We sell building kits on the common 8 mm brick system and want a motorised figure for next year's range. It is a remote-controlled walking robot that the child builds: red, armoured, with two clawed arms on its right and a cannon arm on its left.

1. Volume: 30,000 kits a year. Elements may be shared with our other kits.
2. Cost: aim for 14 euros a kit at the factory, without handset and packing.
3. It walks forward and back on level, smooth indoor floors, with both legs visibly striding. It covers a metre within a minute, each way.
4. It runs 0.6 hours on a charge, from a 3.7 V supply. It charges from a 5 V USB lead without taking any of the model apart.
5. It obeys our Bluetooth Low Energy handset, which is supplied separately, and stops if the link is lost.
6. Height 270 to 350 mm, so that it fills a shop shelf bay without touching the next shelf. Mass no more than 650 g.
7. It stands unaided with the power off. Head, arms, fingers and cannon prongs are set by hand and stay put, even with an arm held out level. The claws needn't carry anything.
8. Children will hold or force the legs while it runs. That must not break the drive.
9. It goes together by hand and comes apart again. Its elements must fit those our customers own: studs 4.8 mm across and 1.7 high, plates 3.2 and bricks 9.6 high, round holes of 4.9, cross axles of 4.8, bars of 3.2.
10. Ages 8 and up, to EN 71-1 and EN IEC 62115. The battery must be out of reach without a tool, and nothing pointed may hurt.

The designer's answer:

**What the brief comes down to**

The robot weighs 0.5 to 0.6 kg, so its feet carry about 5.6 N. A metre a minute is 17 mm/s. The hard cases are a leg held while the motor runs, the heaviest arm held out level, and an ankle that must not fold under the body. The 14 euros push toward one drive and few new moulds.

**Getting it to walk**

1. *Neither foot lifts.* To lift one, the weight must first move over the other foot, whose inner roller stands 32 mm from the middle. A body that rocks 5° moves a centre of mass 200 mm up by only 17.5 mm (200 × tan 5°). A real step would need a driven sway, with another mechanism to pay for. So the robot shuffles. Each foot has three rollers: one at the toe and two 112 mm behind it, 48 mm apart. The body rocks toward the shorter leg, whose foot tips onto its outer heel roller. That roller drags on a friction pin and holds while the other foot rolls on. The drag is estimated at 45 N·mm, or 8 N at the 5.6 mm tread radius. That exceeds the whole weight, so the roller locks and the floor's grip sets the push.

2. *Feet stay flat by linkage.* The thighs swing through some 54°. A foot fixed to a plain swinging leg would tilt as much and dig in its toe. Two seven-hole thigh links (48 mm between end holes) and a five-hole knee link (32 mm) form a parallelogram on two cranks, so the knee link stays level. Two shins of 96 mm and the sole form a second. A nine-hole link from an upper crank rocks the rear thigh. The crank pins sit at 4 mm by 4 mm in the gears, a radius of 5.66 mm.

3. *One motor for both legs.* Two motors would allow steering. But each is 15 mm across its flats, so even that way round a pair side by side with walls takes 33 mm, where the spine is 24 mm wide. Each crank set would also need a sensor to keep the legs half a turn apart. Through-axles do that for nothing. One motor saves a gearbox and a bridge too, and the cost aim settles it.

**Fitting the drive into a spine**

4. *One upright module.* Separate battery, motor and receiver boxes would need three cases and loose leads. A single case 104 mm high and 24 mm wide, 40 mm at the hips, holds everything and carries the body. A size 130 motor laid across would take 36.5 mm over shaft and end boss. The spine has 21 mm inside, and the hips have 37, but the gears fill their middle. So it stands upright and drives a worm.

5. *Gears that land on the grid.* The ratio is 18 × 32/10 × 20/10 × 12/20 × 24/8 = 207. The visible gears are module 1, so 8 and 24 teeth sit 16 mm apart, and 24 and 24 sit 24 mm apart: whole steps of the 8 mm grid. At 9,000 rpm the cranks turn at 43 rpm, and at about 35 under load.

6. *Torque.* The motor's rated 0.8 mN·m × 207 × 0.35 efficiency gives 0.058 N·m at the cranks. Walking is estimated to ask 0.01, and 0.05 for moments at 30 rpm. At 35 rpm those moments may reach 0.07 (0.05 × (35/30)²), still under the clutch's 0.12.

7. *Held legs.* At stall the motor could give about 0.25 N·m (3.4 mN·m × 207 × 0.35). A slip clutch in the middle gear lets go at an estimated 0.12. It has two sprung leaves in a ten-notch star. That leaves 10 N at a crank gear's teeth (0.12 N·m / 12 mm). The controller is also to stop the motor after a second above 0.4 A, by a program still to be written.

**Joints that turn, and joints that must stay put**

8. *One hole, three fits.* All beam holes are 4.9 mm. Free pins are 4.8 and turn. Short friction pins are 4.94 and grip. Long friction pins are 4.99, because they also hold the ankles: an estimated 52 N·mm each, against 28 asked. Barbs with a ramp on both sides let a child push a short pin in and pull it out with an estimated 20 N.

9. *Arms on balls.* Shoulders and elbows are 10.2 mm balls in sprung polycarbonate forks. Each cheek is pushed out 0.24 mm. A fork should hold 42 to 69 N·mm, depending on friction; the heaviest arm asks 28. Fingers and prongs clip onto 3.2 mm bars. The talons are TPU, so that their points give.

**Materials and moulds**

10. *Injection moulding throughout.* Each kit has about 120 pins, or 3.6 million a year, with fits of a few hundredths. Only precision multi-cavity moulds do that cheaply. There are some 120 moulded shapes, too many to pay for with 30,000 kits, so the body is built from standard plates, bricks, beams and pins that other kits share.
   - ABS for bricks, beams, fairings and shells: it grips well on studs.
   - Acetal for pins, axles and most gears, which slide or flex.
   - PA6 for the pinions, worm wheel and output gear, so that they run against a different plastic. The eight-tooth pinion has only about half a millimetre between tooth root and axle hole, and needs the toughness.
   - Polycarbonate for forks, fingers and clips, which spring.

**What moulding asks of the shapes**

- Brick walls are 1.5 mm and roofs 1.1 mm; deep faces have 0.6° of draft.
- Beams are cored out between their holes, to save mass and avoid sinks.
- Studs are 4.84 mm in 4.8 mm sockets, so moulds must hold about 0.01 mm.
- Gates on pin collars and on the crank and output gears' hubs are sunk 0.6 mm, so that their vestiges don't rub.

**Bought parts and wiring**

- Motor wound for 9,000 rpm, with knurled shaft; 350 mAh lithium polymer cell with protection circuit and thermistor; foam pad.
- Three 2 × 20 mm steel gear shafts; four 2.2 × 9.5 tapping screws.
- An assembled board, laid out for this module, with controller, Bluetooth radio, motor bridge, charger and USB socket.
- Five leads on two keyed plugs: three from the cell, two to the motor. They hang in loops in front of the motor, clear of the gears. No wire leaves the case.

**Assembly**

At the factory:
1. Lay shafts, motor with worm, gears, cell and pad in the right shell.
2. Fit the board on its dowel, plug in the leads, lay in the button.
3. Close the left shell over lip and dowels, drive four screws, test.

By the builder:
1. Pin the hip frame round the module's lower end, with the pinion axle inside.
2. Fit crank axles and gears, the upper gears timed to the lower ones.
3. Pin the thigh links to the gears, with the two sides' crank pins half a turn apart; add knee links, lower legs, then swing links.
4. Add back, groin shield, waist and chest.
5. Add shoulders, arms and head.

For service, the model comes apart by hand, and four screws open the module.

**Check against the brief**

1. Volume: the process suits it; which moulds are shared, and with how many cavities, is to be settled.
2. Cost: not costed; a priced parts list, new moulds included, is due before release. One motor, one cell, passive joints and shared elements serve it.
3. Walking: to be tested. Each foot strides 36 mm, which shows. Forward is estimated at 27 to 40 mm/s, and backward at 19 to 35, against 17 asked. The motor is wound for 9,000 rpm because at 7,700 it would walk backward at only 16 mm/s on floors with the wrong grip, and miss the minute; now the slowest case is 18.7 mm/s (16 × 9,000 / 7,700). It is to be timed with the cell nearly empty too: at 3.3 V the slowest case falls to about 16 mm/s, though 0.6 hours use only 230 of the 350 mAh. That leaves the cell at some 3.6 V, where the slowest case is still about 18 mm/s.
4. Run time: 350 mAh / (0.33 A motor + 0.05 A electronics) is about 0.9 hours against 0.6; to be tested. The supply is 3.7 V: met. The USB socket opens upward behind the neck: met.
5. Handset and stop on lost link: the hardware is there, but the controller's software isn't yet. It must stop the motor when the link drops; to be tested then.
6. Height 305 mm to the crest with the arms lowered: met. A raised cannon arm can pass 350 mm (shoulder at 249, muzzle 105 further), so it must be displayed with the arms down, if you agree to that. Mass is estimated at 0.5 to 0.6 kg; to be weighed.
7. Standing and holding poses: to be tested. Arms have a margin of 1.5 at low friction, ankles 1.9, both when new. Sprung plastic relaxes, so the grip left after months is to be worked out.
8. Forced legs: to be tested on the clutch. It doesn't guard the axles when one leg is forced against the other; their strength needs a sum.
9. Hand assembly and element fit: sizes met but for the studs, which are 4.84 mm against 4.8, for grip. Their fit on your customers' elements and the pin forces are to be tested.
10. Safety: the cell is behind screws: met. The standards, the talons and the fairings' points are to be tested.

Trade-offs I accept: the robot can't steer, and it shuffles, so carpet and door sills will stop it. The front and upper crank gears are both acetal and run dry on each other, which wears them; the upper ones should become PA6. The pinion's thin root is the part to watch in life tests, once its stress from the axle's press fit is known.

design.py (build123d, millimetres) builds the pieces and their assembly, and ends with product, the parts list, where each made piece names the folder of its shop programs. Part 1 of 3:

FILE: design.py
"""Remote-controlled walking mech with three arms, built from moulded brick-system elements round one power module."""

import math
from contextlib import contextmanager
from functools import cache

from build123d import *


# Studded elements: the common brick standard. Its fits need the trade's precision moulds, which hold studs, holes and axles to 0.01; at 0.1 some would be loose
PITCH = 8
PLATE, BRICK = 3.2, 9.6
GAP = 0.1  # every outline stays this far inside the grid
WALL, ROOF = 1.5, 1.1
STUD_D, STUD_H, SOCKET = 4.84, 1.7, 4.8  # a stud is 0.04 tight between walls and tubes
TUBE_D, TUBE_BORE, PEG_D = 6.51, 4.6, 3.2
SIDE_Z = 5.6  # height of a brick's side studs and cross holes
LIP = 2  # low edge of a slope
CURVE_LOW, CURVE_HIGH = 2.4, 6.4
DRAFT = 0.6
LEAD_IN = 0.3
GATE_SINK, GATE_LAND = 0.6, 1.4  # a gate on a face that runs or fits is sunk by more than its vestige of 0.2 to 0.5

# Beams, pins, axles and bars: the common beam standard
BEAM_W, BEAM_T, BEAM_CHAMFER = 7.4, 7.8, 0.5  # chamfered, so that links which pass face to face ride over each other
HOLE_D, RECESS_D, RECESS_H = 4.9, 5.9, 0.8
POCKET_W, POCKET_H, RING_D = 5.3, 3.2, 6.9  # beams are cored out between the rings round their holes
LAND = 7  # thickness of a wall that a pin's barb catches behind
GRIP_PIN_D, FREE_PIN_D, PIN_BORE = 4.94, 4.8, 3
LONG_PIN_D = 4.99  # long friction pins keep the ankles set under the body's weight, and are tighter
COLLAR_D, COLLAR_H, PIN_SLOT, PIN_LEG = 5.7, 1.4, 1.2, 5.4
BARB_D, BARB_L, BARB_RAMP = 5.3, 0.8, 0.3
WINDOW_W, WINDOW_Z, WINDOW_RING = 2.4, (2.4, 10.8), 1  # a long free pin keeps its middle beam by a ramped bead, which gives into this window at about 30 N
AXLE_D, AXLE_RIB, AXLE_TIGHT, GEAR_TIGHT = 4.8, 1.8, 0.04, 0.09  # gears of acetal and nylon bear a tighter fit than ABS
BAR_D = 3.2
CLIP_D, CLIP_W, CLIP_MOUTH, CLIP_TIGHT = 5.2, 3.8, 2.8, 0.05
BALL_D, BALL_NECK = 10.2, 4.2
FORK_W, FORK_GAP, FORK_ROOT, FORK_FILLET, FORK_REACH = 13, 7.6, 5.2, 1.5, 8
FORK_WINDOW, FORK_RING, FORK_MOUTH, FORK_SPRING = 7.4, 10, 9.2, 0.24
STEM_D, STEM_REACH, STEM_AXLE, SHOULDER_AXLE = 9, 12, 8, 20
BALL_AXLE_REACH, BALL_AXLE_L = 11, 28
ROLLER_D, ROLLER_HUB, ROLLER_RIM, ROLLER_WEB, ROLLER_GROOVE = 11.2, 7.4, 9.2, 3.6, 1.4

# Gears
HIP_MODULE, CRANK_TEETH, PINION_TEETH, DRIVE_TEETH = 1, 24, 8, 12
CRANK_HOLE = 4  # the crank gear's pin holes lie this far along both arms of its cross
CRANK_R = CRANK_HOLE * math.sqrt(2)
GEAR_FACE, BACKLASH = 3.8, 0.2
UNDERCUT_TEETH, UNDERCUT, UNDERCUT_H = 20, 0.05, 0.3  # wheels up to so many teeth are undercut to let their mates' tips pass; depth and height in modules

# Fairings: three holes wide, two high
FAIRING_EDGE, FAIRING_BACK, FAIRING_H, FAIRING_SKIRT, FAIRING_WALL = -3.9, 19.9, 15.8, 3, 1.2
FAIRING_HOLE_X, FAIRING_SCOOP_D, FAIRING_LUG_Z, FAIRING_SIDE_Z = 12, 9, 7, 11
FAIRING_SLIT = (7.2, 8.2)  # through the skirt, between each blunt end and its lug
FAIRING_END_HOLES = [(0, 4), (8, 4), (16, 4), (15.6, 11.2)]
FAIRING_RISE = {7: 11.5, 5: 7, 4: 3}  # how far the lower edge climbs toward the point, by length in holes
FAIRING_POCKET = [(3.2, 7.9), (11.5, 7.9), (11.5, 13.4), (7.6, 12.3), (3.2, 10.2)]
TOE_L, TOE_W, TOE_CROWN = 39, 15, 5.4
TOE_BEAM_HOLES, TOE_STRUT_HOLES = (22, 30), (14, 22)
CALF_W, CALF_T = 15.8, 2.2
CALF_LINE = [(13.5, -1), (20, 6), (28, 26), (18, 38)]  # behind and below its pin

# Arm elements
BRACKET_T = PLATE / 2
LIMB_AXIS, LIMB_H = PLATE + SIDE_Z, 6 * PLATE  # above the underside of a limb's stack
KNUCKLES = [((13, 0), 0), ((12.4, 7.2), 14), ((12.4, -7.2), -14), ((1, 12.8), 70)]  # middle of each bar, and the way its finger points
FINGER_W, FINGER_SHANK, FINGER_TIP, FINGER_BEND = 6.4, 9, 8, 25
TALON_L, TALON_ROOT, TALON_POINT, TALON_CURL, TALON_SHANK = 12, 4.4, 1.1, 45, 5.5
TALON_TIGHT, CRUSH_W, CRUSH_TIGHT = 0.09, 0.4, 0.3
RING_R, RING_H = 12.5, 4
CLIP_REACH = 8
FIN_ROOT, FIN_SPAN, FIN_Z, FIN_INNER, FIN_OUTER = 2.6, 32, 8, (-14, 20), (4, 24)

# Power module
# Sizes are (back, up) from the pinion axle
MODULE_FRONT, MODULE_BACK, MODULE_BULGE = -4, 28, -12
MODULE_BOTTOM, MODULE_TOP, BULGE_TOP, HIPS_TOP, HIPS_FRONT_TOP = 12, 115.8, 76, 59, 52
MODULE_HALF, HIPS_HALF = 12, 20
FLANGE_BOTTOM, FLANGE_TOP, FLANGE_HOLES, FLANGE_SOCKET = 67.2, 107.4, (80, 88, 96), 104
BELLY_PINS = (55.2, 71.2)
DRUM_AT = (16, 40)
DRUM_PINS = [(DRUM_AT[0] + y, DRUM_AT[1] - 4) for y in (-4, 4)]
SIDE_HOLES = [(0, BELLY_PINS[0]), *DRUM_PINS, (-6.8, 40)]
FRONT_LUGS, BOTTOM_LUGS = [(-16, 16), (-16, 40)], [(8, 8), (16, 8)]
TOP_LUG, TOP_HOLE, TOP_HOLE_DEPTH = [(-8, 104), (-8, 112)], (16, 112), 3.4  # spare, for other models
SHOULDER_CUT, SHOULDER_CUT_HALF = (20, 108), 6.6
DIMPLE_Z, DIMPLE_D, DIMPLE_DEPTH = 109.5, 3.2, 0.7
SEAM_SKIN, SEAM_LIP, SEAM_PLAY = 0.75, 0.6, 0.05
DOWELS, DOWEL_D, DOWEL_H, DOWEL_HOLE, DOWEL_BOSS = [(2.5, 89), (24.4, 27)], 2.4, 4, 2.5, 4.8  # the first runs through the board
BACK_STUDS = (24, 40, 84, 108)
SCREWS = [(-6.6, 69.5), (-6.6, 30), (22.6, 17.4), (1.6, 110.2)]
SCREW_FLOOR, SCREW_PILOT, SCREW_L = 2.2, 1.7, 9.5
GEAR_SLOT_HALF, GEAR_SLOT_BACK, GEAR_SLOT_TOP = 2.8, 11.6, 24

# Gearbox, greased: worm 18:1, then 32:10, a slip clutch, and 20:10
BOX_MODULE, WHEEL_TEETH, SMALL_TEETH, LARGE_TEETH, OUTPUT_TEETH = 0.6, 18, 10, 32, 20
CLUTCH_Z, CLUTCH_RIM, CLUTCH_LEAF, CLUTCH_HUB = (2.8, 5.6), 7.6, 0.8, 3.7
STAR_R, STAR_NOTCH, STAR_NOTCHES, STAR_FLANK = 3.15, 0.35, 10, 25
WORM_PITCH_D, WORM_L, WHEEL_FACE = 5.4, 7.5, 2.6
SHAFT_D, SHAFT_L, SHAFT_PLAY, HUB_HALF = 2, 20, 0.12, 7
HUB_RIB_R, HUB_GATE_R = 3.8, 3.2
OUTPUT_AT = (0, HIP_MODULE * (OUTPUT_TEETH + DRIVE_TEETH) / 2)
MIDDLE_AT = (OUTPUT_AT[0] + 9, OUTPUT_AT[1] + 12)
WHEEL_AT = (MIDDLE_AT[0], MIDDLE_AT[1] + BOX_MODULE * (SMALL_TEETH + LARGE_TEETH) / 2)
MOTOR_AT = (WHEEL_AT[0] + (BOX_MODULE * WHEEL_TEETH + WORM_PITCH_D) / 2, WHEEL_AT[1] + 6.6)
MOTOR_D, MOTOR_FLATS, MOTOR_L, MOTOR_SHAFT, MOTOR_TAG = 20, 15, 25, 9.5, (3.8, 5.5, 1.5)  # size 130
CELL_AT, CELL_SIZE, CELL_GAP = (15, 92), (20, 27, 8), 2.3  # size 802025, and 2 for its protection circuit
PAD_SIZE = (14, 20, 3.2)
BOARD_Y, BOARD_Z, BOARD_T = (-2.2, 26.2), (78.4, 114), 1.2
BOARD_NOTCH = (5.6, 106.2)  # clears the top screw
BOARD_PEG = tuple(edge + way * (DOWEL_D / 2 + GAP) for edge, way in zip(BOARD_NOTCH, (-1, 1)))  # stands in the notch's corner
LEDGE_FRONT, LEDGE_T, LEDGE_H = 12, 2.2, 2.4  # under the board's lower edge, in line with the charging socket and the cell
PLUG_Y, PLUG_MOUTH, PLUG_PITCH, WIRE_D = {"cell": 7.5, "motor": 1.1}, 79.2, 1, 0.8  # JST SH, over the free bay in front of the motor
SOCKET_L, SOCKET_H, PLUG_NOSE, PLUG_GRIP = 4.25, 2.9, 3, 2
LEAD_LOOP = 60  # the leads hang down to here, so that they can be plugged in outside the case
BUTTON_Y, BUTTON_W, BUTTON_H, BUTTON_X = 10.4, 6, 5.6, 2.1
BUTTON_FLANGE, BUTTON_PIP, BUTTON_PLAY, BUTTON_TRAVEL = 1.1, 0.3, 0.2, 0.5
USB_Y, USB_W, USB_X = 20.6, 8.6, (0.9, 4.5)

# Legs
GEAR_X, THIGH_X, SHIN_X, FOOT_X = 32, 40, 48, 56
FRONT_AXLE, REAR_AXLE, UPPER_AXLE = Vector(-16, 0), Vector(16, 0), Vector(-16, 24)
THIGH, SWING, SWING_PIN, KNEE, SHIN = 48, 64, 40, 32, 96
FRONT_ANKLE, REAR_ANKLE, HEEL = 8, 12, 14  # holes of the sole, from the toe
STRUT_HOLE, STRUT_HOLES = 2, 8
KNEE_LINK_ANGLE, KNEE_FAIRING_ANGLE = 62, 20
UPPER_PHASE = 82.5  # the upper crank stands at this angle less the lower crank's: a stride of 36

# Torso: plate levels count from here, so that the chest's holes meet the module's flanges
CHEST_LEVEL = FLANGE_HOLES[2] - SIDE_Z - 5 * PLATE
CHEST_FACE, SHIELD_FACE = -20, -20
TRIM_ANGLE, TRIM_DROOP = 29, 14
SHOULDERS = {"top": (-56, 4, 11), "low": (-56, 4, 2), "cannon": (60 + BALL_AXLE_REACH, -4, 8)}  # each ball's x and y, and the level of its brick
UPPER_ARM = 2 * FORK_REACH + 4 * PITCH

CRANK_ANGLE = 95
LEAN, STRUT_ANGLE = {1: 1, -1: 10}, 55
ARM_POSE = {  # shoulder: turn, lift, tilt; elbow: bend, tilt, turn
    "top": (80, 33, -7, 52, 7, 2),
    "low": (47, 67, -7, 56, 16, -36),
    "cannon": (-44, 63, -3, -27, -11, -17),
}
FINGER_POSE = {"top": (55, 55, 42, 40), "low": (-8, -22, -22, 18)}
PRONG_TURNS, PRONG_POSE = (0, 270, 180), (26, 30, 52)

# What the hand-set joints allow. Ankles, toe flaps, fingers and prongs end where two elements meet
# A fork holds 69 N mm at a friction of 0.28, and 42 at 0.17; the heaviest arm, held out level, asks 28
ANKLE_RANGE = (-0.2, 22.6)
STRUT_RANGE, STRUT_RAISED = (54.7, 100.3), 75  # a shin that leans far pushes the toe flap up ahead of it
FINGER_BACK = -117.6
FINGER_SHUT = {"top": (78.4, 77.4, 77.4, 58.2), "low": (68.6, 71.8, 71.8, 58.2)}
PRONG_OPEN, PRONG_SHUT = (-0.1, -13.5, -37), 87.7
SHOULDER_RANGE = {
    "top": {"tilt": [-55, 20], "lean": [-21, 11], "turn": [-122, 55]},
    "low": {"tilt": [-25, 18], "lean": [-30, 21], "turn": [-170, 60]},
    "cannon": {"tilt": [-22, 27], "lean": [-22, 21], "turn": [-113, 144]},
}
OUT_OF_THE_WAY = {  # the two right arms make room for each other, and the low one swings past the hip when it is straight
    "top": {"after": {"low upper arm.lean": 15}},
    "low": {"after": {"top upper arm.turn": 40, "low forearm.turn": -55}},
}
ELBOW_RANGE = {
    "top": {"tilt": [-180, 180], "lean": [-23, 9], "turn": [-131, 29]},
    "low": {"tilt": [-1, 44], "lean": [-29, 1], "turn": [-133, 21]},
    "cannon": {"tilt": [-8, 31], "lean": [-22, 82], "turn": [-32, 86]},
}

UP = (Align.CENTER, Align.CENTER, Align.MIN)
CUT = Mode.SUBTRACT
ALONG_X, ALONG_Y = Rot(0, 90, 0), Rot(-90, 0, 0)


# ---------------------------------------------------------------- features that the elements share


def ported(part, plugs=(), sockets=()):
    """Notes where an element connects: (kind, point) for each stud, pin section, axle section, bar or ball, and for what takes one."""
    part.plugs, part.sockets = list(plugs), list(sockets)
    return part


def ports(kind, spots, z=None):
    return [(kind, tuple(spot) if z is None else (*spot, z)) for spot in spots]


def mirrored(part):
    with BuildPart() as other:
        add(mirror(part, Plane.XZ, mode=Mode.PRIVATE))
    flip = lambda some: [(kind, (x, -y, z)) for kind, (x, y, z) in some]
    return ported(other.part, flip(part.plugs), flip(part.sockets))


def cells(n, m=1):
    return [((i - (n - 1) / 2) * PITCH, (j - (m - 1) / 2) * PITCH) for i in range(n) for j in range(m)]


def size(n):
    return n * PITCH - 2 * GAP


def polar(radius, angle):
    return Vector(radius * math.cos(math.radians(angle)), radius * math.sin(math.radians(angle)))


def prism(points, height, plane=Plane.XY, mode=Mode.ADD, taper=0, both=False):
    with BuildSketch(plane) as outline:
        Polygon(*points, align=None)
    extrude(outline.sketch, amount=height, dir=plane.z_dir, taper=taper, both=both, mode=mode)


def slab(x, y, z, mode=Mode.ADD, draft=DRAFT):
    """A block between two x, two y and two z; a deep one narrows toward the second z."""
    with BuildSketch(Plane.XY.offset(z[0])) as outline:
        with Locations((sum(x) / 2, sum(y) / 2)):
            Rectangle(abs(x[1] - x[0]), abs(y[1] - y[0]))
    extrude(outline.sketch, amount=z[1] - z[0], taper=draft if abs(z[1] - z[0]) > PLATE + GAP else 0, mode=mode)


def span(width, middle=0):
    return middle - width / 2, middle + width / 2


def post(spots, d, z, mode=Mode.ADD):
    """Round bosses or holes between two z; a deep one narrows toward the second z."""
    height = abs(z[1] - z[0])
    with Locations([Pos(x, y, z[0]) * Rot(180 * (z[1] < z[0]), 0, 0) for x, y in spots]):
        if height > PLATE + GAP:
            Cone(d / 2, d / 2 - height * math.tan(math.radians(DRAFT)), height, align=UP, mode=mode)
        else:
            Cylinder(d / 2, height, align=UP, mode=mode)


def gate_notch(reach, z):
    """A notch for the gate in a hub's end face, from the bore out along +x"""
    slab((0, reach), span(GATE_LAND), (z, z - math.copysign(GATE_SINK, z)), CUT)


def turned(points):
    with BuildPart() as solid:
        with BuildSketch(Plane.XZ):
            Polygon(*points, align=None)
        revolve(axis=Axis.Z)
    return solid.part


@cache
def stud():
    r = STUD_D / 2
    return turned([(0, -LEAD_IN), (r, -LEAD_IN), (r, STUD_H - 0.2), (r - 0.2, STUD_H), (0, STUD_H)])


@cache
def pin_hole(through=True):
    """A pin hole round z = 0 with a recess for the collar: at both ends, or at the top only."""
    r, wide, floor = HOLE_D / 2, RECESS_D / 2, BEAM_T / 2 - RECESS_H
    top = [(r, floor), (wide - 0.03, floor), (wide, PITCH / 2), (0, PITCH / 2)]
    return turned(top + ([(x, -z) for x, z in top[::-1]] if through else [(0, -PITCH / 2), (r, -PITCH / 2)]))


@cache
def cross(length, less=0):
    """A length of cross axle from z = 0 up; with less, the hole that grips it."""
    rib = AXLE_RIB - min(less, AXLE_TIGHT)
    with BuildPart() as axle:
        with BuildSketch():
            Rectangle(AXLE_D + 1, rib)
            Rectangle(rib, AXLE_D + 1)
            Circle((AXLE_D - less) / 2, mode=Mode.INTERSECT)
        extrude(amount=length)
    return axle.part


def place(shape, places, mode=Mode.ADD):
    with Locations(list(places)):
        add(shape, mode=mode)


def studs(spots, z):
    place(stud(), [Pos(x, y, z) for x, y in spots])


def cross_holes(places, length=PITCH, tight=AXLE_TIGHT):
    place(cross(length, tight), [at * Pos(0, 0, -length / 2) for at in places], CUT)


@cache
def room(n, m, depth):
    """The hollow under n x m studs, with the tubes or pegs that grip the studs below."""
    with BuildPart() as hollow:
        slab(span(size(n) - 2 * WALL), span(size(m) - 2 * WALL), (0, depth))
        grown = 2 * depth * math.tan(math.radians(DRAFT)) * (depth > PLATE + GAP)
        if n > 1 and m > 1:
            post(cells(n - 1, m - 1), TUBE_D + grown, (depth, 0), CUT)
            post(cells(n - 1, m - 1), TUBE_BORE, (0, depth))
        elif n > 1:
            post(cells(n - 1), PEG_D + grown, (depth, 0), CUT)
    return hollow.part


# ---------------------------------------------------------------- plates, tiles and bricks


def block(n, m, height, tops=None):
    """n x m studs long and wide; tops lists the studs, if there isn't one on each cell."""
    tops = cells(n, m) if tops is None else tops
    with BuildPart() as part:
        slab(span(size(n)), span(size(m)), (0, height))
        add(room(n, m, height - ROOF), mode=CUT)
        if tops:
            studs(tops, height)
    return ported(part.part, ports("stud", tops, height), ports("stud", cells(n, m), 0))


def make_plate_1x1():
    return block(1, 1, PLATE)


def make_plate_1x2():
    return block(2, 1, PLATE)


def make_plate_1x3():
    return block(3, 1, PLATE)


def make_plate_1x4():
    return block(4, 1, PLATE)


def make_plate_1x8():
    return block(8, 1, PLATE)


def make_plate_2x2():
    return block(2, 2, PLATE)


def make_plate_2x3():
    return block(3, 2, PLATE)


def make_plate_2x4():
    return block(4, 2, PLATE)


def make_plate_2x6():
    return block(6, 2, PLATE)


def make_plate_2x8():
    return block(8, 2, PLATE)


def make_tile_1x2():
    return block(2, 1, PLATE, [])


def make_tile_2x2():
    return block(2, 2, PLATE, [])


def make_tile_2x4():
    return block(4, 2, PLATE, [])


def make_brick_1x1():
    return block(1, 1, BRICK)


def make_brick_1x2():
    return block(2, 1, BRICK)


def make_brick_1x4():
    return block(4, 1, BRICK)


def make_brick_2x2():
    return block(2, 2, BRICK)


def make_brick_2x4():
    return block(4, 2, BRICK)


def make_jumper_1x2():
    return block(2, 1, PLATE, [(0, 0)])


def make_grille():
    with BuildPart() as part:
        add(block(2, 1, PLATE, []))
        for y in (-1.55, 1.55):
            slab(span(size(2) - 2 * WALL), span(1.5, y), (PLATE - ROOF, PLATE), CUT)
    return ported(part.part, [], ports("stud", cells(2), 0))


def make_vent():
    with BuildPart() as part:
        add(block(2, 1, PLATE, []))
        for x in (-4.8, -1.6, 1.6, 4.8):
            slab(span(1.6, x), span(size(1) - 2 * WALL), (PLATE - ROOF, PLATE), CUT)
    return ported(part.part, [], ports("stud", cells(2), 0))


def bracket(n):
    """A plate of 1 x n studs, with a face of 2 x n studs that hangs down from its front edge."""
    plain, face = block(n, 1, PLATE), -PITCH / 2 - BRACKET_T
    seats = [Pos(x, face, PLATE - PITCH + z) * Rot(90, 0, 0) for x, z in cells(n, 2)]
    with BuildPart() as part:
        add(plain)
        slab(span(size(n)), (face, -size(1) / 2), (0, PLATE))
        slab(span(size(n)), (face, -PITCH / 2), (0, PLATE - 2 * PITCH + GAP))
        place(stud(), seats)
    return ported(part.part, plain.plugs + ports("stud", [seat.position for seat in seats]), plain.sockets)


def make_bracket_1x2():
    return bracket(1)


def make_bracket_2x2():
    return bracket(2)


def side_stud_brick(n, sides):
    """A brick with a row of studs on each of the sides, which are given as turns from its front."""
    plain = block(n, 1, BRICK)
    seats = [Rot(0, 0, turn) * Pos(x, -PITCH / 2, SIDE_Z) * Rot(90, 0, 0) for turn in sides for x, _ in cells(n)]
    with BuildPart() as part:
        add(plain)
        place(stud(), seats)
    return ported(part.part, plain.plugs + ports("stud", [seat.position for seat in seats]), plain.sockets)


def make_side_stud_brick_1x2():
    return side_stud_brick(2, [0])


def make_side_stud_brick_1x4():
    return side_stud_brick(4, [0])


def make_neck_brick():
    return side_stud_brick(1, [90, 270])


def make_head_brick():
    return side_stud_brick(1, [0, 90, 180, 270])


def holed_brick(n, kind="pin"):
    """A brick with a hole for a pin or an axle between each two studs."""
    plain, r = block(n, 1, BRICK), 3.45
    holes = [Pos(x, 0, SIDE_Z) * ALONG_Y for x, _ in cells(n - 1)]
    with BuildPart() as part:
        add(plain)
        with Locations(holes):
            Cylinder(r, size(1) - WALL)
        for x, _ in cells(n - 1):
            slab(span(2 * r, x), span(size(1) - WALL), (SIDE_Z, BRICK - ROOF / 2))
        if kind == "pin":
            place(pin_hole(), holes, CUT)
        else:
            cross_holes(holes)
    return ported(part.part, plain.plugs, plain.sockets + ports(kind, cells(n - 1), SIDE_Z))


def make_holed_brick_1x2():
    return holed_brick(2)


def make_holed_brick_1x4():
    return holed_brick(4)


def make_axle_brick():
    return holed_brick(2, "axle")


def inverted(height):
    """A 2 x 2 piece that hangs under another: studs on z = 0, and a smooth underside."""
    with BuildPart() as part:
        slab(span(size(2)), span(size(2)), (0, -height))
        studs(cells(2, 2), 0)
    return part.part


def make_inverted_tile():
    with BuildPart() as part:
        add(inverted(PLATE))
        with BuildSketch():
            Rectangle(12.8, 2)
            Rectangle(2, 12.8)
        extrude(amount=ROOF - PLATE, taper=2, mode=CUT)
    return ported(part.part, ports("stud", cells(2, 2), 0))


def make_inverted_curve():
    with BuildPart() as part:
        add(inverted(CURVE_HIGH))
        with BuildPart(mode=Mode.INTERSECT):
            place(curve_profile(2, CURVE_HIGH), [Rot(180, 0, 0)])
            slab(span(size(2) + 1), span(size(2) + 1), (0, PLATE))
        post(cells(2, 2)[:2], 2.8, (STUD_H, -4.4), CUT)
        slab((-6.4, 1), span(2), (0, -4), CUT)
        slab(span(2), span(12.8), (0, -3.6), CUT)
    return ported(part.part, ports("stud", cells(2, 2), 0))


def make_pin_plate():
    """A 2 x 2 plate with a pin under its middle."""
    with BuildPart() as part:
        slab(span(size(2)), span(size(2)), (0, PLATE))
        studs(cells(2, 2), PLATE)
        place(pin_end(GRIP_PIN_D, PITCH), [Rot(180, 0, 0)])
    return ported(part.part, ports("stud", cells(2, 2), PLATE) + [("pin", (0, 0, -PITCH / 2))])


def wing_plate():
    """A column of two studs, and a wing that widens toward +x."""
    half = size(2) / 2
    with BuildPart() as part:
        prism([(-half, -size(1) / 2), (half, -size(1) / 2), (half, size(1) / 2 + PITCH), (-half, size(1) / 2 + 0.6)], PLATE)
        add(room(2, 1, PLATE - ROOF), mode=CUT)
        studs(cells(2), PLATE)
    return ported(part.part, ports("stud", cells(2), PLATE), ports("stud", cells(2), 0))


def make_left_wing_plate():
    return wing_plate()


def make_right_wing_plate():
    return mirrored(wing_plate())


def make_quarter_plate():
    """A quarter circle of four studs' radius, about its corner."""
    radius = 4 * PITCH - GAP
    spots = [(x + 16, y + 16) for x, y in cells(4, 4) if math.hypot(x + 16, y + 16) < radius - 3]
    with BuildPart() as part:
        Cylinder(radius, PLATE, align=UP)
        slab((GAP, radius + 1), (GAP, radius + 1), (0, PLATE), Mode.INTERSECT)
        with BuildPart(mode=CUT):
            place(room(4, 4, PLATE - ROOF), [Pos(16, 16)])
            Cylinder(radius - WALL, PLATE, align=UP, mode=Mode.INTERSECT)
        studs(spots, PLATE)
    return ported(part.part, ports("stud", spots, PLATE), ports("stud", spots, 0))


# ---------------------------------------------------------------- round elements


def round_block(height, tops):
    """Two studs across. The rim is notched for the four studs that it grips."""
    with BuildPart() as part:
        post([(0, 0)], size(2), (0, height))
        post([(0, 0)], size(2) - 2 * WALL, (0, height - ROOF), CUT)
        post([(0, 0)], TUBE_D + 0.18 * (height > PLATE), (height - ROOF, 0))
        post([(0, 0)], TUBE_BORE, (0, height - ROOF), CUT)
        post(cells(2, 2), SOCKET, (0, STUD_H + 0.2), CUT)
        with PolarLocations(PITCH, 4, 45):
            Box(4, 4.2, STUD_H + 0.2, align=UP, mode=CUT)
        if tops:
            with BuildPart():
                studs(tops, height)
                Cylinder(size(2) / 2 - 2 * GAP, 2 * BRICK, align=UP, mode=Mode.INTERSECT)
    return ported(part.part, ports("stud", tops, height), ports("stud", cells(2, 2), 0))


def make_round_brick():
    return round_block(BRICK, cells(2, 2))


def make_fluted_brick():
    """Three flutes run up between each two studs."""
    plain = make_round_brick()
    with BuildPart() as part:
        add(plain)
        for turn in (-20, 0, 20):
            with PolarLocations(size(2) / 2, 4, turn), Locations((0, 0, BRICK)):
                Cone(0.5, 0.7, BRICK - CURVE_LOW, align=(Align.CENTER, Align.CENTER, Align.MAX), mode=CUT)
    return ported(part.part, plain.plugs, plain.sockets)


@cache
def make_round_plate():
    return round_block(PLATE, cells(2, 2))


def make_round_tile():
    return round_block(PLATE, [])


def make_muzzle():
    with BuildPart() as part:
        add(make_round_plate())
        post([(0, 0)], 6.2, (PLATE, PLATE + STUD_H))
        post([(0, 0)], 2, (PLATE + STUD_H, PLATE + 0.6), CUT)
    return ported(part.part, [], ports("stud", cells(2, 2), 0))


def make_dome():
    """Hangs under a 2 x 2 face."""
    with BuildPart() as part:
        with BuildSketch(Plane.XZ):
            with BuildLine():
                Polyline((1, -3.6), (0, -3.6), (0, 0), (size(2) / 2, 0), (size(2) / 2, -ROOF))
                RadiusArc((size(2) / 2, -ROOF), (1, -3.6), 14.3)
            make_face()
        revolve(axis=Axis.Z)
        with BuildPart():
            studs(cells(2, 2), 0)
            Cylinder(size(2) / 2 - GAP, BRICK, mode=Mode.INTERSECT)
    return ported(part.part, ports("stud", cells(2, 2), 0))


def make_neck():
    """A round column on a 1 x 2 foot; the head's pin turns in it."""
    top = PLATE + BRICK
    with BuildPart() as part:
        add(block(2, 1, PLATE, []))
        post([(0, 0)], size(1) - GAP, (PLATE, top - GAP))
        Cone(BARB_D / 2 + 0.25, BARB_D / 2 + GAP, top - GAP - LAND, align=UP, mode=CUT)
        place(pin_hole(False), [Pos(0, 0, top - PITCH / 2)], CUT)
    return ported(part.part, [], ports("stud", cells(2), 0) + [("pin", (0, 0, top - PITCH / 2))])


# ---------------------------------------------------------------- slopes and curved pieces; each falls toward +x


def ramp(top, foot, high, low, drop=0):
    """All that lies under a face that is level at high as far as x = top, and falls to low at x = foot."""
    with BuildPart() as under:
        prism([(-20, -1), (foot + 0.5, -1), (foot + 0.5, low - drop - 0.5 * (high - low) / (foot - top)), (top, high - drop), (-20, high - drop)], 20, Plane.XZ, both=True)
    return under.part


def slope(turns, tops):
    with BuildPart() as part:
        slab(span(size(2)), span(size(2)), (0, BRICK))
        for turn in turns:
            place(ramp(0, size(2) / 2, BRICK, LIP), [Rot(0, 0, turn)], Mode.INTERSECT)
        with BuildPart(mode=CUT):
            add(room(2, 2, BRICK - ROOF))
            for turn in turns:
                place(ramp(0, size(2) / 2, BRICK, LIP, WALL), [Rot(0, 0, turn)], Mode.INTERSECT)
        studs(tops, BRICK)
    return ported(part.part, ports("stud", tops, BRICK), ports("stud", cells(2, 2), 0))


def make_slope():
    return slope([0], cells(2, 2)[:2])


def make_corner_slope():
    return slope([0, 90], cells(2, 2)[:1])


def make_facet_slope():
    """A corner slope whose outer corner is cut off by a third face."""
    half, foot = size(2) / 2, size(2) / 2 / math.sqrt(2)
    faces = lambda drop: [Rot(0, 0, turn) * ramp(0, reach, BRICK, LIP, drop) for turn, reach in ((0, half), (45, foot), (90, half))]
    with BuildPart() as part:
        prism([(-half, -half), (half, -half), (half, 0), (0, half), (-half, half)], BRICK, taper=DRAFT)
        for face in faces(0):
            add(face, mode=Mode.INTERSECT)
        with BuildPart(mode=CUT):
            add(room(2, 2, BRICK - ROOF))
            prism([(-half, -half), (half, -half), (half, -3.8), (-3.8, half), (-half, half)], BRICK, mode=Mode.INTERSECT, taper=DRAFT)
            for face in faces(WALL):
                add(face, mode=Mode.INTERSECT)
        studs(cells(2, 2)[:1], BRICK)
    return ported(part.part, ports("stud", cells(2, 2)[:1], BRICK), ports("stud", cells(2, 2)[:3], 0))


def make_small_slope():
    half = size(1) / 2
    with BuildPart() as part:
        slab(span(size(1)), span(size(1)), (0, 6))
        add(ramp(-half, half, 6, CURVE_LOW), mode=Mode.INTERSECT)
        add(room(1, 1, PLATE - ROOF - GAP), mode=CUT)
    return ported(part.part, [], [("stud", (0, 0, 0))])


def curve_profile(n, high, drop=0):
    """All that lies under the arc of a curved slope n studs long."""
    half, fall = n * PITCH / 2, high - CURVE_LOW
    with BuildPart() as under:
        with BuildSketch(Plane.XZ):
            with BuildLine():
                Polyline((half, CURVE_LOW - drop), (half, -1), (-half, -1), (-half, high - drop))
                TangentArc((-half, high - drop), (half, high - fall - drop), tangent=(1, 0))
            make_face()
        extrude(amount=3 * PITCH, both=True)
    return under.part


def curved(n, m, high=CURVE_HIGH):
    with BuildPart() as part:
        slab(span(size(n)), span(size(m)), (0, high + 1))
        add(curve_profile(n, high), mode=Mode.INTERSECT)
        with BuildPart(mode=CUT):
            add(room(n, m, high))
            add(curve_profile(n, high, ROOF), mode=Mode.INTERSECT)
    return ported(part.part, [], ports("stud", cells(n, m), 0))


def make_curve_2x2():
    return curved(2, 2)


def make_curve_2x3():
    return curved(3, 2, BRICK)


def curved_wedge():
    """A curved slope one stud wide, its low end cut off toward +y, with a notch that clears the stud there."""
    half = PITCH / 2
    with BuildPart() as part:
        prism([(-size(2) / 2, -half + GAP), (size(2) / 2, -half + GAP), (size(2) / 2, -half + 1.2), (0.6, half - GAP), (-size(2) / 2, half - GAP)], CURVE_HIGH + 1, taper=DRAFT)
        add(curve_profile(2, CURVE_HIGH), mode=Mode.INTERSECT)
        place(room(1, 1, 4.4), [Pos(-half, 0)], CUT)
        post([(half, 0)], STUD_D + 0.3, (0, STUD_H + 0.2), CUT)
    return ported(part.part, [], [("stud", (-half, 0, 0))])


def make_left_curved_wedge():
    return curved_wedge()


def make_right_curved_wedge():
    return mirrored(curved_wedge())


def hull(rows, smooth, inset=0):
    """A body through rows (x, half width, half width of the crown, height), with a lip along each side."""
    with BuildPart() as body:
        for x, wide, crown, high in rows:
            side = [(wide - 1.6 * inset, -1), (wide - 1.6 * inset, 1.6 - inset / 2), (crown - inset / 3, high - inset)]
            with BuildSketch(Plane.YZ.offset(x)):
                Polygon(*side, *[(-y, z) for y, z in side[::-1]], align=None)
        loft(ruled=not smooth)
    return body.part


def armour(n, rows, smooth=False, tops=()):
    """A faceted shell on a foot of n x 2 studs, with hollow wings."""
    high = max(row[3] for row in rows)
    with BuildPart() as part:
        slab(span(size(n)), span(size(5)), (0, high + 1))
        add(hull(rows, smooth), mode=Mode.INTERSECT)
        with BuildPart(mode=CUT):
            add(room(n, 2, high)) if n > 1 else place(room(2, 1, high), [Rot(0, 0, 90)])
            for side in (1, -1):
                slab(span(size(n) - 2 * WALL), (side * size(2) / 2, side * size(4) / 2), (0, high))
            add(hull(rows, smooth, ROOF), mode=Mode.INTERSECT)
        if tops:
            studs(tops, high)
    return ported(part.part, ports("stud", tops, high), ports("stud", cells(n, 2), 0))


def make_shield_top():
    return armour(1, [(-4, 15.9, 8.6, CURVE_HIGH), (4, 15.9, 8.6, CURVE_HIGH)])


def make_shield():
    return armour(3, [(-12, 15.9, 8.6, CURVE_HIGH), (2.5, 15.9, 8, 5.6), (12, 9.5, 7, 3.2)])


def make_cannon_armour():
    return armour(4, [(-16, 9, 7.6, 3.2), (-4, 15, 7.6, 8.2), (8, 17.9, 7.6, BRICK), (16, 11, 7.6, 3.4)])


def make_shoulder_armour():
    rows = [(-24, 10, 5, 3.2), (-16, 15, 6.6, 7.6), (-8, 17.5, 8, BRICK), (8, 17, 8, BRICK), (16, 14.5, 5.6, 7.2), (24, 10, 3, 3.2)]
    return armour(6, rows, tops=cells(2, 2))


def make_helmet_plate():
    """Cheek or crest of the head, on one stud"""
    with BuildPart() as part:
        add(hull([(-7.9, 5.6, 3, 2.2), (-3, 7.2, 4.4, 3.8), (3.5, 7.2, 4.4, 3.8), (7.9, 5.6, 4.4, 2.4)], False))
        slab(span(20), span(20), (0, -2), CUT)
        add(room(1, 1, PLATE - ROOF), mode=CUT)
    return ported(part.part, [], [("stud", (0, 0, 0))])


def make_visor():
    high = 5.6
    with BuildPart() as part:
        slab(span(size(1)), span(size(1)), (0, high))
        add(room(1, 1, PLATE - ROOF), mode=CUT)
        slab(span(SOCKET), span(SOCKET), (high, high - 1.8), CUT)
        post([(0, 0)], BAR_D, (high - 1.8, 1), CUT)
    return ported(part.part, [], [("stud", (0, 0, 0))])


def arch_profile(reach, high, drop, thick):
    """The side of an arch that rises from a foot at x = 0 and bends over to x = -reach; drop and thick give its channel."""
    r = high - 1.2 - drop
    edge = PITCH / 2 - drop
    with BuildPart() as side:
        with BuildSketch(Plane.XZ):
            with Locations((edge - r, 1.2)):
                Circle(r)
            Polygon((edge - r, -1), (edge, -1), (edge, 1.2), (edge - r, 1.2 + r), (-reach - 5, 1.2 + r), (-reach - 5, -1), align=None)
            if thick:
                inner = 8
                with Locations((-PITCH / 2 + GAP - inner, high - thick - inner)):
                    Circle(inner, mode=CUT)
                left = -PITCH / 2 + GAP
                Polygon((left - 0.1, -2), (left, high - thick - inner), (left - inner, high - thick), (-reach - 6, high - thick), (-reach - 6, -2), align=None, mode=CUT)
        extrude(amount=PITCH, both=True)
    return side.part


def arch(reach, high, thick, bare=0):
    """An arch on a foot of one stud, with a channel along its inside; the last "bare" of its reach stays solid."""
    with BuildPart() as part:
        slab((-reach, size(1) / 2), span(size(1)), (0, high + 1))
        add(arch_profile(reach, high, 0, thick), mode=Mode.INTERSECT)
        with BuildPart(mode=CUT):
            add(room(1, 1, high))
            slab((-reach + WALL + bare, -size(1) / 2), span(SOCKET), (0, high))
            add(arch_profile(reach, high, ROOF, 0), mode=Mode.INTERSECT)
    return part.part


def make_belly_arch():
    with BuildPart() as part:
        add(arch(2 * PITCH - GAP, 2 * BRICK, 4))
    return ported(part.part, [], [("stud", (0, 0, 0))])


def make_prong():
    """An arch three studs long, with a sunk stud at its end."""
    seat = 2 * BRICK - PLATE
    with BuildPart() as part:
        add(arch(2.5 * PITCH - GAP, 2 * BRICK, 2 * PLATE, PITCH - GAP))
        slab((-3 * PITCH, -1.5 * PITCH + GAP), span(2 * PITCH), (seat, seat + PLATE + GAP), CUT)
        studs([(-2 * PITCH, 0)], seat)
    return ported(part.part, [("stud", (-2 * PITCH, 0, seat))])


def fin():
    """A foot of 1 x 2 studs along y, and a swept blade between two rails, out toward +x."""
    inner, rail = FIN_ROOT, 3
    with BuildPart() as part:
        place(block(2, 1, PLATE, []), [Rot(0, 0, 90)])
        for x, (y0, y1) in ((inner, FIN_INNER), (FIN_SPAN, FIN_OUTER)):
            for z in (FIN_Z - 4, FIN_Z + 4):
                slab((x, x + rail), (y0, y1), (FIN_Z, z))
        slab((inner, inner + 1.3), span(size(2)), (FIN_Z - 3.9, PLATE - GAP))
        blade = [(inner + 1, FIN_INNER[0] + 3), (FIN_SPAN + 1, FIN_OUTER[0] + 2), (FIN_SPAN + 1, FIN_OUTER[1] - 2), (inner + 1, FIN_INNER[1] - 3)]
        prism(blade, 0.7, Plane.XY.offset(FIN_Z), both=True)
    return ported(part.part, [], ports("stud", cells(1, 2), 0))


def make_left_fin():
    return fin()


def make_right_fin():
    return mirrored(fin())


def make_shoulder_post():
    """A 1 x 1 plate with the toothed barrel of a click hinge, which carries nothing here."""
    z = 8
    with BuildPart() as part:
        add(block(1, 1, PLATE, []))
        slab(span(4), span(4), (PLATE, z - 2))
        with Locations(Pos(0, 0, z) * ALONG_Y):
            Cylinder(3.4, 4.2)
            Cylinder(1.5, size(1))
            with PolarLocations(3.4, 8):
                Box(1.2, 1.2, 4.2)
    return ported(part.part, [], [("stud", (0, 0, 0))])


# ---------------------------------------------------------------- beams, pins and axles; their holes run along z


def web(ends, width=BEAM_W, thick=BEAM_T):
    """A round-ended strip between two points, drafted both ways from z = 0."""
    a, b = (Vector(end) for end in ends)
    with BuildSketch() as strip:
        with Locations((a + b) / 2):
            SlotCenterToCenter((b - a).length, width, rotation=math.degrees(math.atan2((b - a).Y, (b - a).X)))
    extrude(strip.sketch, amount=thick / 2, both=True, taper=DRAFT)


@cache
def pocket():
    """What is cored out between two holes that lie on x, down from a face on z = 0. The rings stop at the floor of the holes' recesses."""
    with BuildPart() as core:
        prism([(x * PITCH / 2, y * POCKET_W / 2) for x, y in ((1, 1), (-1, 1), (-1, -1), (1, -1))], POCKET_H, Plane.XY.rotated((180, 0, 0)), taper=1)
        with Locations([(x, y, -RECESS_H) for x, y in cells(2)]):
            Cone(RING_D / 2 + 0.05, RING_D / 2, POCKET_H, align=(Align.CENTER, Align.CENTER, Align.MAX), mode=CUT)
    return core.part


def beam(*legs):
    """Legs (holes, angle) that start from one corner hole at the origin."""
    spots = [(0, 0)] + [tuple(polar(PITCH * k, angle))[:2] for n, angle in legs for k in range(1, n)]
    between = [Rot(0, 0, angle) * Pos(PITCH * (k - 0.5), 0) for n, angle in legs for k in range(1, n)]
    with BuildPart() as part:
        for n, angle in legs:
            web([(0, 0), polar(PITCH * (n - 1), angle)])
        levels = part.edges().group_by(Axis.Z)
        chamfer(levels[0] + levels[-1], BEAM_CHAMFER)
        place(pin_hole(), [Pos(x, y) for x, y in spots], CUT)
        place(pocket(), [at * Rot(flip, 0, 0) * Pos(0, 0, BEAM_T / 2) for at in between for flip in (0, 180)], CUT)
    return ported(part.part, [], ports("pin", spots, 0))


def make_beam_3():
    return beam((3, 0))


def make_beam_4():
    return beam((4, 0))


def make_beam_5():
    return beam((5, 0))


def make_beam_7():
    return beam((7, 0))


def make_beam_9():
    return beam((9, 0))


def make_beam_11():
    return beam((11, 0))


def make_beam_12():
    return beam((12, 0))


def make_beam_15():
    return beam((15, 0))


def make_l_beam_3x5():
    return beam((5, 0), (3, -90))


def make_l_beam_2x4():
    return beam((4, 0), (2, -90))


def make_toe_strut():
    return beam((STRUT_HOLES, 0))


def make_spacer():
    with BuildPart() as part:
        for z in (BEAM_T / 2, -BEAM_T / 2):
            post([(0, 0)], BEAM_W + 0.4, (0, z))
        add(pin_hole(), mode=CUT)
    return ported(part.part, [], [("pin", (0, 0, 0))])


def make_half_bush():
    with BuildPart() as part:
        add(turned([(0, -1.9), (3.7, -1.9), (3.7, 1.9), (0, 1.9)]))
        cross_holes([Pos()])
    return ported(part.part, [], [("axle", (0, 0, 0))])


def cross_block(n, kind, end):
    """n holes of one kind along z, and after them one hole along y."""
    spots, last = [(PITCH * k, 0) for k in range(n)], Pos(PITCH * n, 0) * ALONG_Y
    with BuildPart() as part:
        web([(0, 0), (PITCH * n + BEAM_W, 0)], BEAM_T)
        slab((PITCH * n, PITCH * (n + 2)), span(2 * PITCH), span(2 * PITCH), CUT, 0)
        with Locations(last):
            Cylinder(BEAM_T / 2, BEAM_T - 0.1)
        for places, hole in (([Pos(x, y) for x, y in spots], kind), ([last], end)):
            place(pin_hole(), places, CUT) if hole == "pin" else cross_holes(places)
    return ported(part.part, [], ports(kind, spots, 0) + [(end, (PITCH * n, 0, 0))])


def make_cross_block():
    return cross_block(1, "axle", "axle")


def make_hip_block():
    return cross_block(2, "pin", "axle")


def make_heel_block():
    return cross_block(2, "pin", "pin")


def make_heel_mount():
    """Three holes long; the middle one runs along y."""
    ends = [(-PITCH, 0), (PITCH, 0)]
    with BuildPart() as part:
        web(ends, BEAM_T)
        place(pin_hole(), [Pos(x, y) for x, y in ends] + [ALONG_Y], CUT)
    return ported(part.part, [], ports("pin", cells(3), 0))


def make_cross_member():
    """Three holes long: a pin hole in each end, and one across the middle."""
    with BuildPart() as part:
        for z in (BEAM_T / 2, -BEAM_T / 2):
            slab(span(size(3)), span(BEAM_T), (0, z))
        add(pin_hole(), mode=CUT)
        for side in (1, -1):
            place(pin_hole(False), [Pos(side * PITCH, 0) * Rot(0, side * 90, 0)], CUT)
            for z in (BEAM_T / 2, -BEAM_T / 2):
                slab((side * 3.5, side * (size(3) / 2 - LAND)), span(5.8), (z, 0), CUT)
    return ported(part.part, [], ports("pin", cells(3), 0))


@cache
def pin_end(d, length):
    """Half a pin, from the middle of its collar up: a tube that is split into two legs at its end only.

    The barb has a ramp on each side: about 17 N push it in, and 21 N pull it out. It stands out only the way that the legs spring, as does a friction pin's oval.
    """
    tip, r, crest = length - GAP, FREE_PIN_D / 2, BARB_D / 2
    low, beaded = tip - BARB_L, length > PITCH and d < HOLE_D
    with BuildPart() as half:
        add(turned([(0, low), (r, low), (crest, low + BARB_RAMP), (crest, low + BARB_RAMP + 0.05), (r - 0.05, tip), (0, tip)]))
        if beaded:
            add(turned([(0, PITCH - GAP - BARB_L), (r, PITCH - GAP - BARB_L), (crest, PITCH), (r, PITCH + GAP + BARB_L), (0, PITCH + GAP + BARB_L)]))
        with BuildSketch():
            SlotOverall(BARB_D + GAP, FREE_PIN_D - GAP / 2, rotation=90)
        extrude(amount=length, mode=Mode.INTERSECT)
        with BuildSketch():
            SlotOverall(d, FREE_PIN_D, rotation=90) if d > FREE_PIN_D else Circle(r)
        extrude(amount=low)
        Cylinder(COLLAR_D / 2, COLLAR_H / 2, align=UP)
        post([(0, 0)], PIN_BORE, (length, 0), CUT)
        slab(span(PITCH), span(PIN_SLOT), (WINDOW_Z[1] + WINDOW_RING if beaded else length - PIN_LEG, length), CUT, 0)
        if beaded:
            slab(span(PITCH), span(WINDOW_W), WINDOW_Z, CUT, 0)
    return half.part


def gate_flat():
    """A flat for the gate on a pin's collar"""
    slab((COLLAR_D / 2 - GATE_SINK, COLLAR_D), span(COLLAR_D), span(COLLAR_H), CUT)


def pin(d, sections):
    """The collar lies on z = 0, one section below it and the others above. A long friction pin grips its middle beam."""
    with BuildPart() as part:
        add(pin_end(d, PITCH * (sections - 1)))
        place(pin_end(d, PITCH), [Rot(180, 0, 0)])
        gate_flat()
    seat = lambda k: [(0, 0, PITCH * (k - 0.5))]
    return ported(part.part, ports("pin", seat(0) + seat(sections - 1)) + ports("barrel" if d > HOLE_D else "pin", seat(1) * (sections > 2)))


def make_pin():
    return pin(GRIP_PIN_D, 2)


def make_long_pin():
    return pin(LONG_PIN_D, 3)


def make_free_pin():
    return pin(FREE_PIN_D, 2)


def make_long_free_pin():
    return pin(FREE_PIN_D, 3)


def make_stud_pin():
    with BuildPart() as part:
        place(pin_end(GRIP_PIN_D, PITCH), [Rot(180, 0, 0)])
        gate_flat()
        studs([(0, 0)], 0)
        post([(0, 0)], PIN_BORE - 0.2, (STUD_H, -1), CUT)
    return ported(part.part, [("stud", (0, 0, 0)), ("pin", (0, 0, -PITCH / 2))])


def axle_ports(z0, z1, at=Pos()):
    return [("axle", tuple((at * Pos(0, 0, z)).position)) for z in range(z0, z1 + 1, 2)]


def axle_end(length):
    """An axle from z = 0 up, with a lead-in at its top."""
    with BuildPart() as part:
        add(cross(length))
        add(turned([(0, -1), (AXLE_D, -1), (AXLE_D, length - 2.9), (AXLE_D / 2 - 0.5, length), (0, length)]), mode=Mode.INTERSECT)
    return part.part


def axle(n):
    with BuildPart() as part:
        place(axle_end(size(n) / 2), [Pos(), Rot(180, 0, 0)])
    return ported(part.part, axle_ports(-n * 4, n * 4))


def make_axle_2():
    return axle(2)

def make_axle_3():
    return axle(3)


def make_axle_5():
    return axle(5)


def make_axle_9():
    return axle(9)


def make_roller():
    """A groove round its tread, and four spokes in each side."""
    r, half, hub = ROLLER_D / 2, BEAM_T / 2, ROLLER_HUB / 2
    side = [(r - ROLLER_GROOVE, 0), (r - 1.1, 0.5), (r - 0.3, 0.9), (r, 1.5), (r, 2.7), (r - 0.5, 3.3), (hub, 3.3), (hub - GAP, half), (0, half)]
    with BuildPart() as part:
        add(turned(side + [(x, -z) for x, z in side[:0:-1]]))
        add(pin_hole(), mode=CUT)
        with BuildSketch(Plane.XY.offset(ROLLER_WEB / 2), Plane.XY.offset(-half)):
            Circle(ROLLER_RIM / 2)
            Circle(hub, mode=CUT)
            for turn in (45, -45):
                Rectangle(ROLLER_D, 0.8, rotation=turn, mode=CUT)
        extrude(amount=half - ROLLER_WEB / 2, mode=CUT)
    return ported(part.part, [], [("pin", (0, 0, 0))])


# ---------------------------------------------------------------- gears; each has a tooth on +x


def teeth(module, n, z, shift=0.0):
    """Involute teeth with a pressure angle of 20 degrees, between two z."""
    pitch, pressure = module * n / 2, math.radians(20)
    base, tip, root = pitch * math.cos(pressure), pitch + module * 0.9, pitch - module * (1.1 - shift)
    involute = lambda a: math.tan(a) - a
    half = lambda r: math.degrees((math.pi / 2 - BACKLASH / 2) / n + involute(pressure) - involute(math.acos(min(base / r, 1))))
    start = max(base, root)
    flank = [start, (start + tip) / 2, tip]
    with BuildSketch(Plane.XY.offset(z[0])) as wheel:
        with BuildLine():
            for k in range(n):
                turn = 360 * k / n
                for side in (-1, 1):
                    ThreePointArc(*[polar(r, turn + side * half(r)) for r in flank])
                Line(polar(tip, turn - half(tip)), polar(tip, turn + half(tip)))
                gap = [(start, turn + half(start)), (start, turn + 360 / n - half(start))]
                if n <= UNDERCUT_TEETH:
                    neck, (_, left), (_, right) = root + UNDERCUT_H * module, *gap
                    relief = math.degrees(UNDERCUT * module / neck)
                    gap[1:1] = [(neck, left - relief), (root, left + 10 / n), (root, right - 10 / n), (neck, right + relief)]
                elif root < start - 0.05:
                    gap[1:1] = [(root, gap[0][1] + 40 / n), (root, gap[1][1] - 40 / n)]
                Polyline(*[polar(*corner) for corner in gap])
        make_face()
    extrude(wheel.sketch, amount=z[1] - z[0], dir=(0, 0, 1))


def make_crank_gear():
    holes = [(x * CRANK_HOLE, y * CRANK_HOLE) for x in (1, -1) for y in (1, -1)]
    with BuildPart() as part:
        teeth(HIP_MODULE, CRANK_TEETH, span(GEAR_FACE))
        for side in (1, -1):
            post([(0, 0)], 19.6, (side * GEAR_FACE / 2, side * 1.1), CUT)
            post(holes, BEAM_T + 0.4, (side * 1.1, side * BEAM_T / 2))
            post([(0, 0)], BEAM_W, (side * 1.1, side * BEAM_T / 2))
        place(pin_hole(), [Pos(x, y) for x, y in holes], CUT)
        cross_holes([Pos()], tight=GEAR_TIGHT)
        gate_notch(BEAM_W / 2, BEAM_T / 2)
    return ported(part.part, [], ports("pin", holes, 0) + [("axle", (0, 0, 0))])


def make_pinion():
    with BuildPart() as part:
        teeth(HIP_MODULE, PINION_TEETH, span(BEAM_T), 0.05)
        cross_holes([Pos()], tight=GEAR_TIGHT)
    return ported(part.part, [], [("axle", (0, 0, 0))])


def make_gear_12():
    """Its teeth are bevelled at both ends."""
    half = BEAM_T / 2
    with BuildPart() as part:
        teeth(HIP_MODULE, DRIVE_TEETH, span(BEAM_T))
        add(turned([(0, -half), (5.2, -half), (7.2, -1.6), (7.2, 1.6), (5.2, half), (0, half)]), mode=Mode.INTERSECT)
        cross_holes([Pos()], tight=GEAR_TIGHT)
    return ported(part.part, [], [("axle", (0, 0, 0))])


def box_gear(*wheels):
    """Wheels (module, teeth, two z) on a hub that runs on a steel shaft"""
    with BuildPart() as part:
        for module, n, z in wheels:
            teeth(module, n, z)
        for side in (1, -1):
            post([(0, 0)], 4.4, (0, side * HUB_HALF))
        Cylinder((SHAFT_D + SHAFT_PLAY) / 2, 2 * HUB_HALF, mode=CUT)
    return part.part


def hub_rib():
    """A rib along the hub, whose end takes the gate outside the shell's boss"""
    slab((SHAFT_D / 2 + LEAD_IN, HUB_RIB_R), span(GATE_LAND), (0, -HUB_HALF))


def make_worm_wheel():
    with BuildPart() as part:
        add(box_gear((BOX_MODULE, WHEEL_TEETH, span(WHEEL_FACE)), (BOX_MODULE, SMALL_TEETH, (WHEEL_FACE / 2, HUB_HALF))))
        hub_rib()
    return ported(part.part)


def clutch_tooth(point):
    """The outline of a notch of the star, or of a leaf's nose: two ramps, and a flat point at y = point."""
    half = 0.15 + 0.7 / math.tan(math.radians(STAR_FLANK))
    return [(-0.15, point), (0.15, point), (half, point + 0.7), (-half, point + 0.7)]


def make_middle_gear():
    """A pinion with the notched star of the slip clutch"""
    foot = CLUTCH_Z[0] - 0.2
    with BuildPart() as part:
        teeth(HIP_MODULE, SMALL_TEETH, (-2.2, foot))
        post([(0, 0)], 4.4, (0, -HUB_HALF))
        post([(0, 0)], 2 * STAR_R, (foot, CLUTCH_Z[1]))
        for k in range(STAR_NOTCHES):
            prism(clutch_tooth(STAR_R - STAR_NOTCH), CLUTCH_Z[1] - foot, Plane.XY.offset(foot).rotated((0, 0, 360 * k / STAR_NOTCHES)), CUT)
        post([(0, 0)], CLUTCH_HUB + 0.3, (CLUTCH_Z[1], 1.4), CUT)
        Cylinder((SHAFT_D + SHAFT_PLAY) / 2, 2 * HUB_HALF, mode=CUT)
        hub_rib()
    return ported(part.part)


def make_clutch_wheel():
    """Two leaves span its rim, and their noses lie in the star's notches. They ride out when the legs are held or forced"""
    (low, high), top, leaf = CLUTCH_Z, HUB_HALF - 0.2, STAR_R + 0.15
    with BuildPart() as part:
        teeth(BOX_MODULE, LARGE_TEETH, (low, top))
        for z in (low, top):
            post([(0, 0)], 2 * CLUTCH_RIM, (z, high + GAP), CUT)
        for turn in (0, 180):
            plane = Plane.XY.offset(low).rotated((0, 0, turn))
            prism([(-CLUTCH_RIM, leaf), (CLUTCH_RIM, leaf), (CLUTCH_RIM - 0.5, leaf + CLUTCH_LEAF), (0.5 - CLUTCH_RIM, leaf + CLUTCH_LEAF)], high - low, plane)
            prism(clutch_tooth(STAR_R - STAR_NOTCH), high - low, plane)
        slab(span(2 * CLUTCH_RIM + 0.6), span(CLUTCH_HUB + 0.4), (high + GAP, top))
        for z in (HUB_HALF, 1.6):
            post([(0, 0)], CLUTCH_HUB, (high + GAP, z))
        Cylinder((SHAFT_D + SHAFT_PLAY) / 2, 2 * HUB_HALF, mode=CUT)
    return ported(part.part)


def make_output_gear():
    with BuildPart() as part:
        add(box_gear((HIP_MODULE, OUTPUT_TEETH, span(GEAR_FACE))))
        gate_notch(PITCH / 2, HUB_HALF)
    return ported(part.part)


def make_worm():
    """One right-handed start, pressed on the knurl of the motor's shaft"""
    lead, r = math.pi * BOX_MODULE, WORM_PITCH_D / 2
    root, tip, lean = r - 1.15 * BOX_MODULE, r + 0.9 * BOX_MODULE, math.tan(math.radians(20))
    half = lambda radius: lead / 4 + 0.07 + (radius - r) * lean
    with BuildPart() as groove:
        with BuildLine():
            Helix(lead, lead, r)
        with BuildSketch(Plane.XZ):
            Polygon((root, -half(root)), (tip + 0.2, -half(tip + 0.2)), (tip + 0.2, half(tip + 0.2)), (root, half(root)), align=None)
        sweep(is_frenet=True)
    with BuildPart() as part:
        Cylinder(tip, WORM_L, rotation=(0, 0, 90))
        for k in range(-3, 3):
            place(groove.part, [Pos(0, 0, k * lead)], CUT)
        Cylinder((SHAFT_D - 0.06) / 2, WORM_L, mode=CUT)
    return ported(part.part)


# ---------------------------------------------------------------- fairings; each runs along +x from its blunt end


def fairing_skin(length, inset=0):
    """All that lies under the curved skin."""
    wide, high = FAIRING_BACK - FAIRING_EDGE - inset, FAIRING_H - FAIRING_SKIRT - inset
    with BuildPart() as under:
        with BuildSketch(Plane.YZ):
            with Locations((FAIRING_BACK, FAIRING_SKIRT)):
                Ellipse(wide, high)
            Polygon((FAIRING_BACK - wide - 0.08, -1), (FAIRING_BACK, -1), (FAIRING_BACK, FAIRING_SKIRT), (FAIRING_BACK - wide, FAIRING_SKIRT), align=None)
            Polygon((-10, 0), (FAIRING_BACK, 0), (FAIRING_BACK, 20), (-10, 20), align=None, mode=Mode.INTERSECT)
        extrude(amount=length)
    return under.part


def fairing_outline(length, mode=Mode.ADD):
    slab((GAP, length - GAP), (-10, FAIRING_BACK), (0, 20), mode)


def fairing_sweep(length, rise, mode=Mode.ADD):
    """What is cut from the lower edge, which climbs toward the point."""
    prism([(2 * PITCH, -1), (length + 2, -1), (length + 2, rise), (length - 11, rise), (2 * PITCH, 0)], 7, Plane.XZ.offset(-1), mode, both=True)
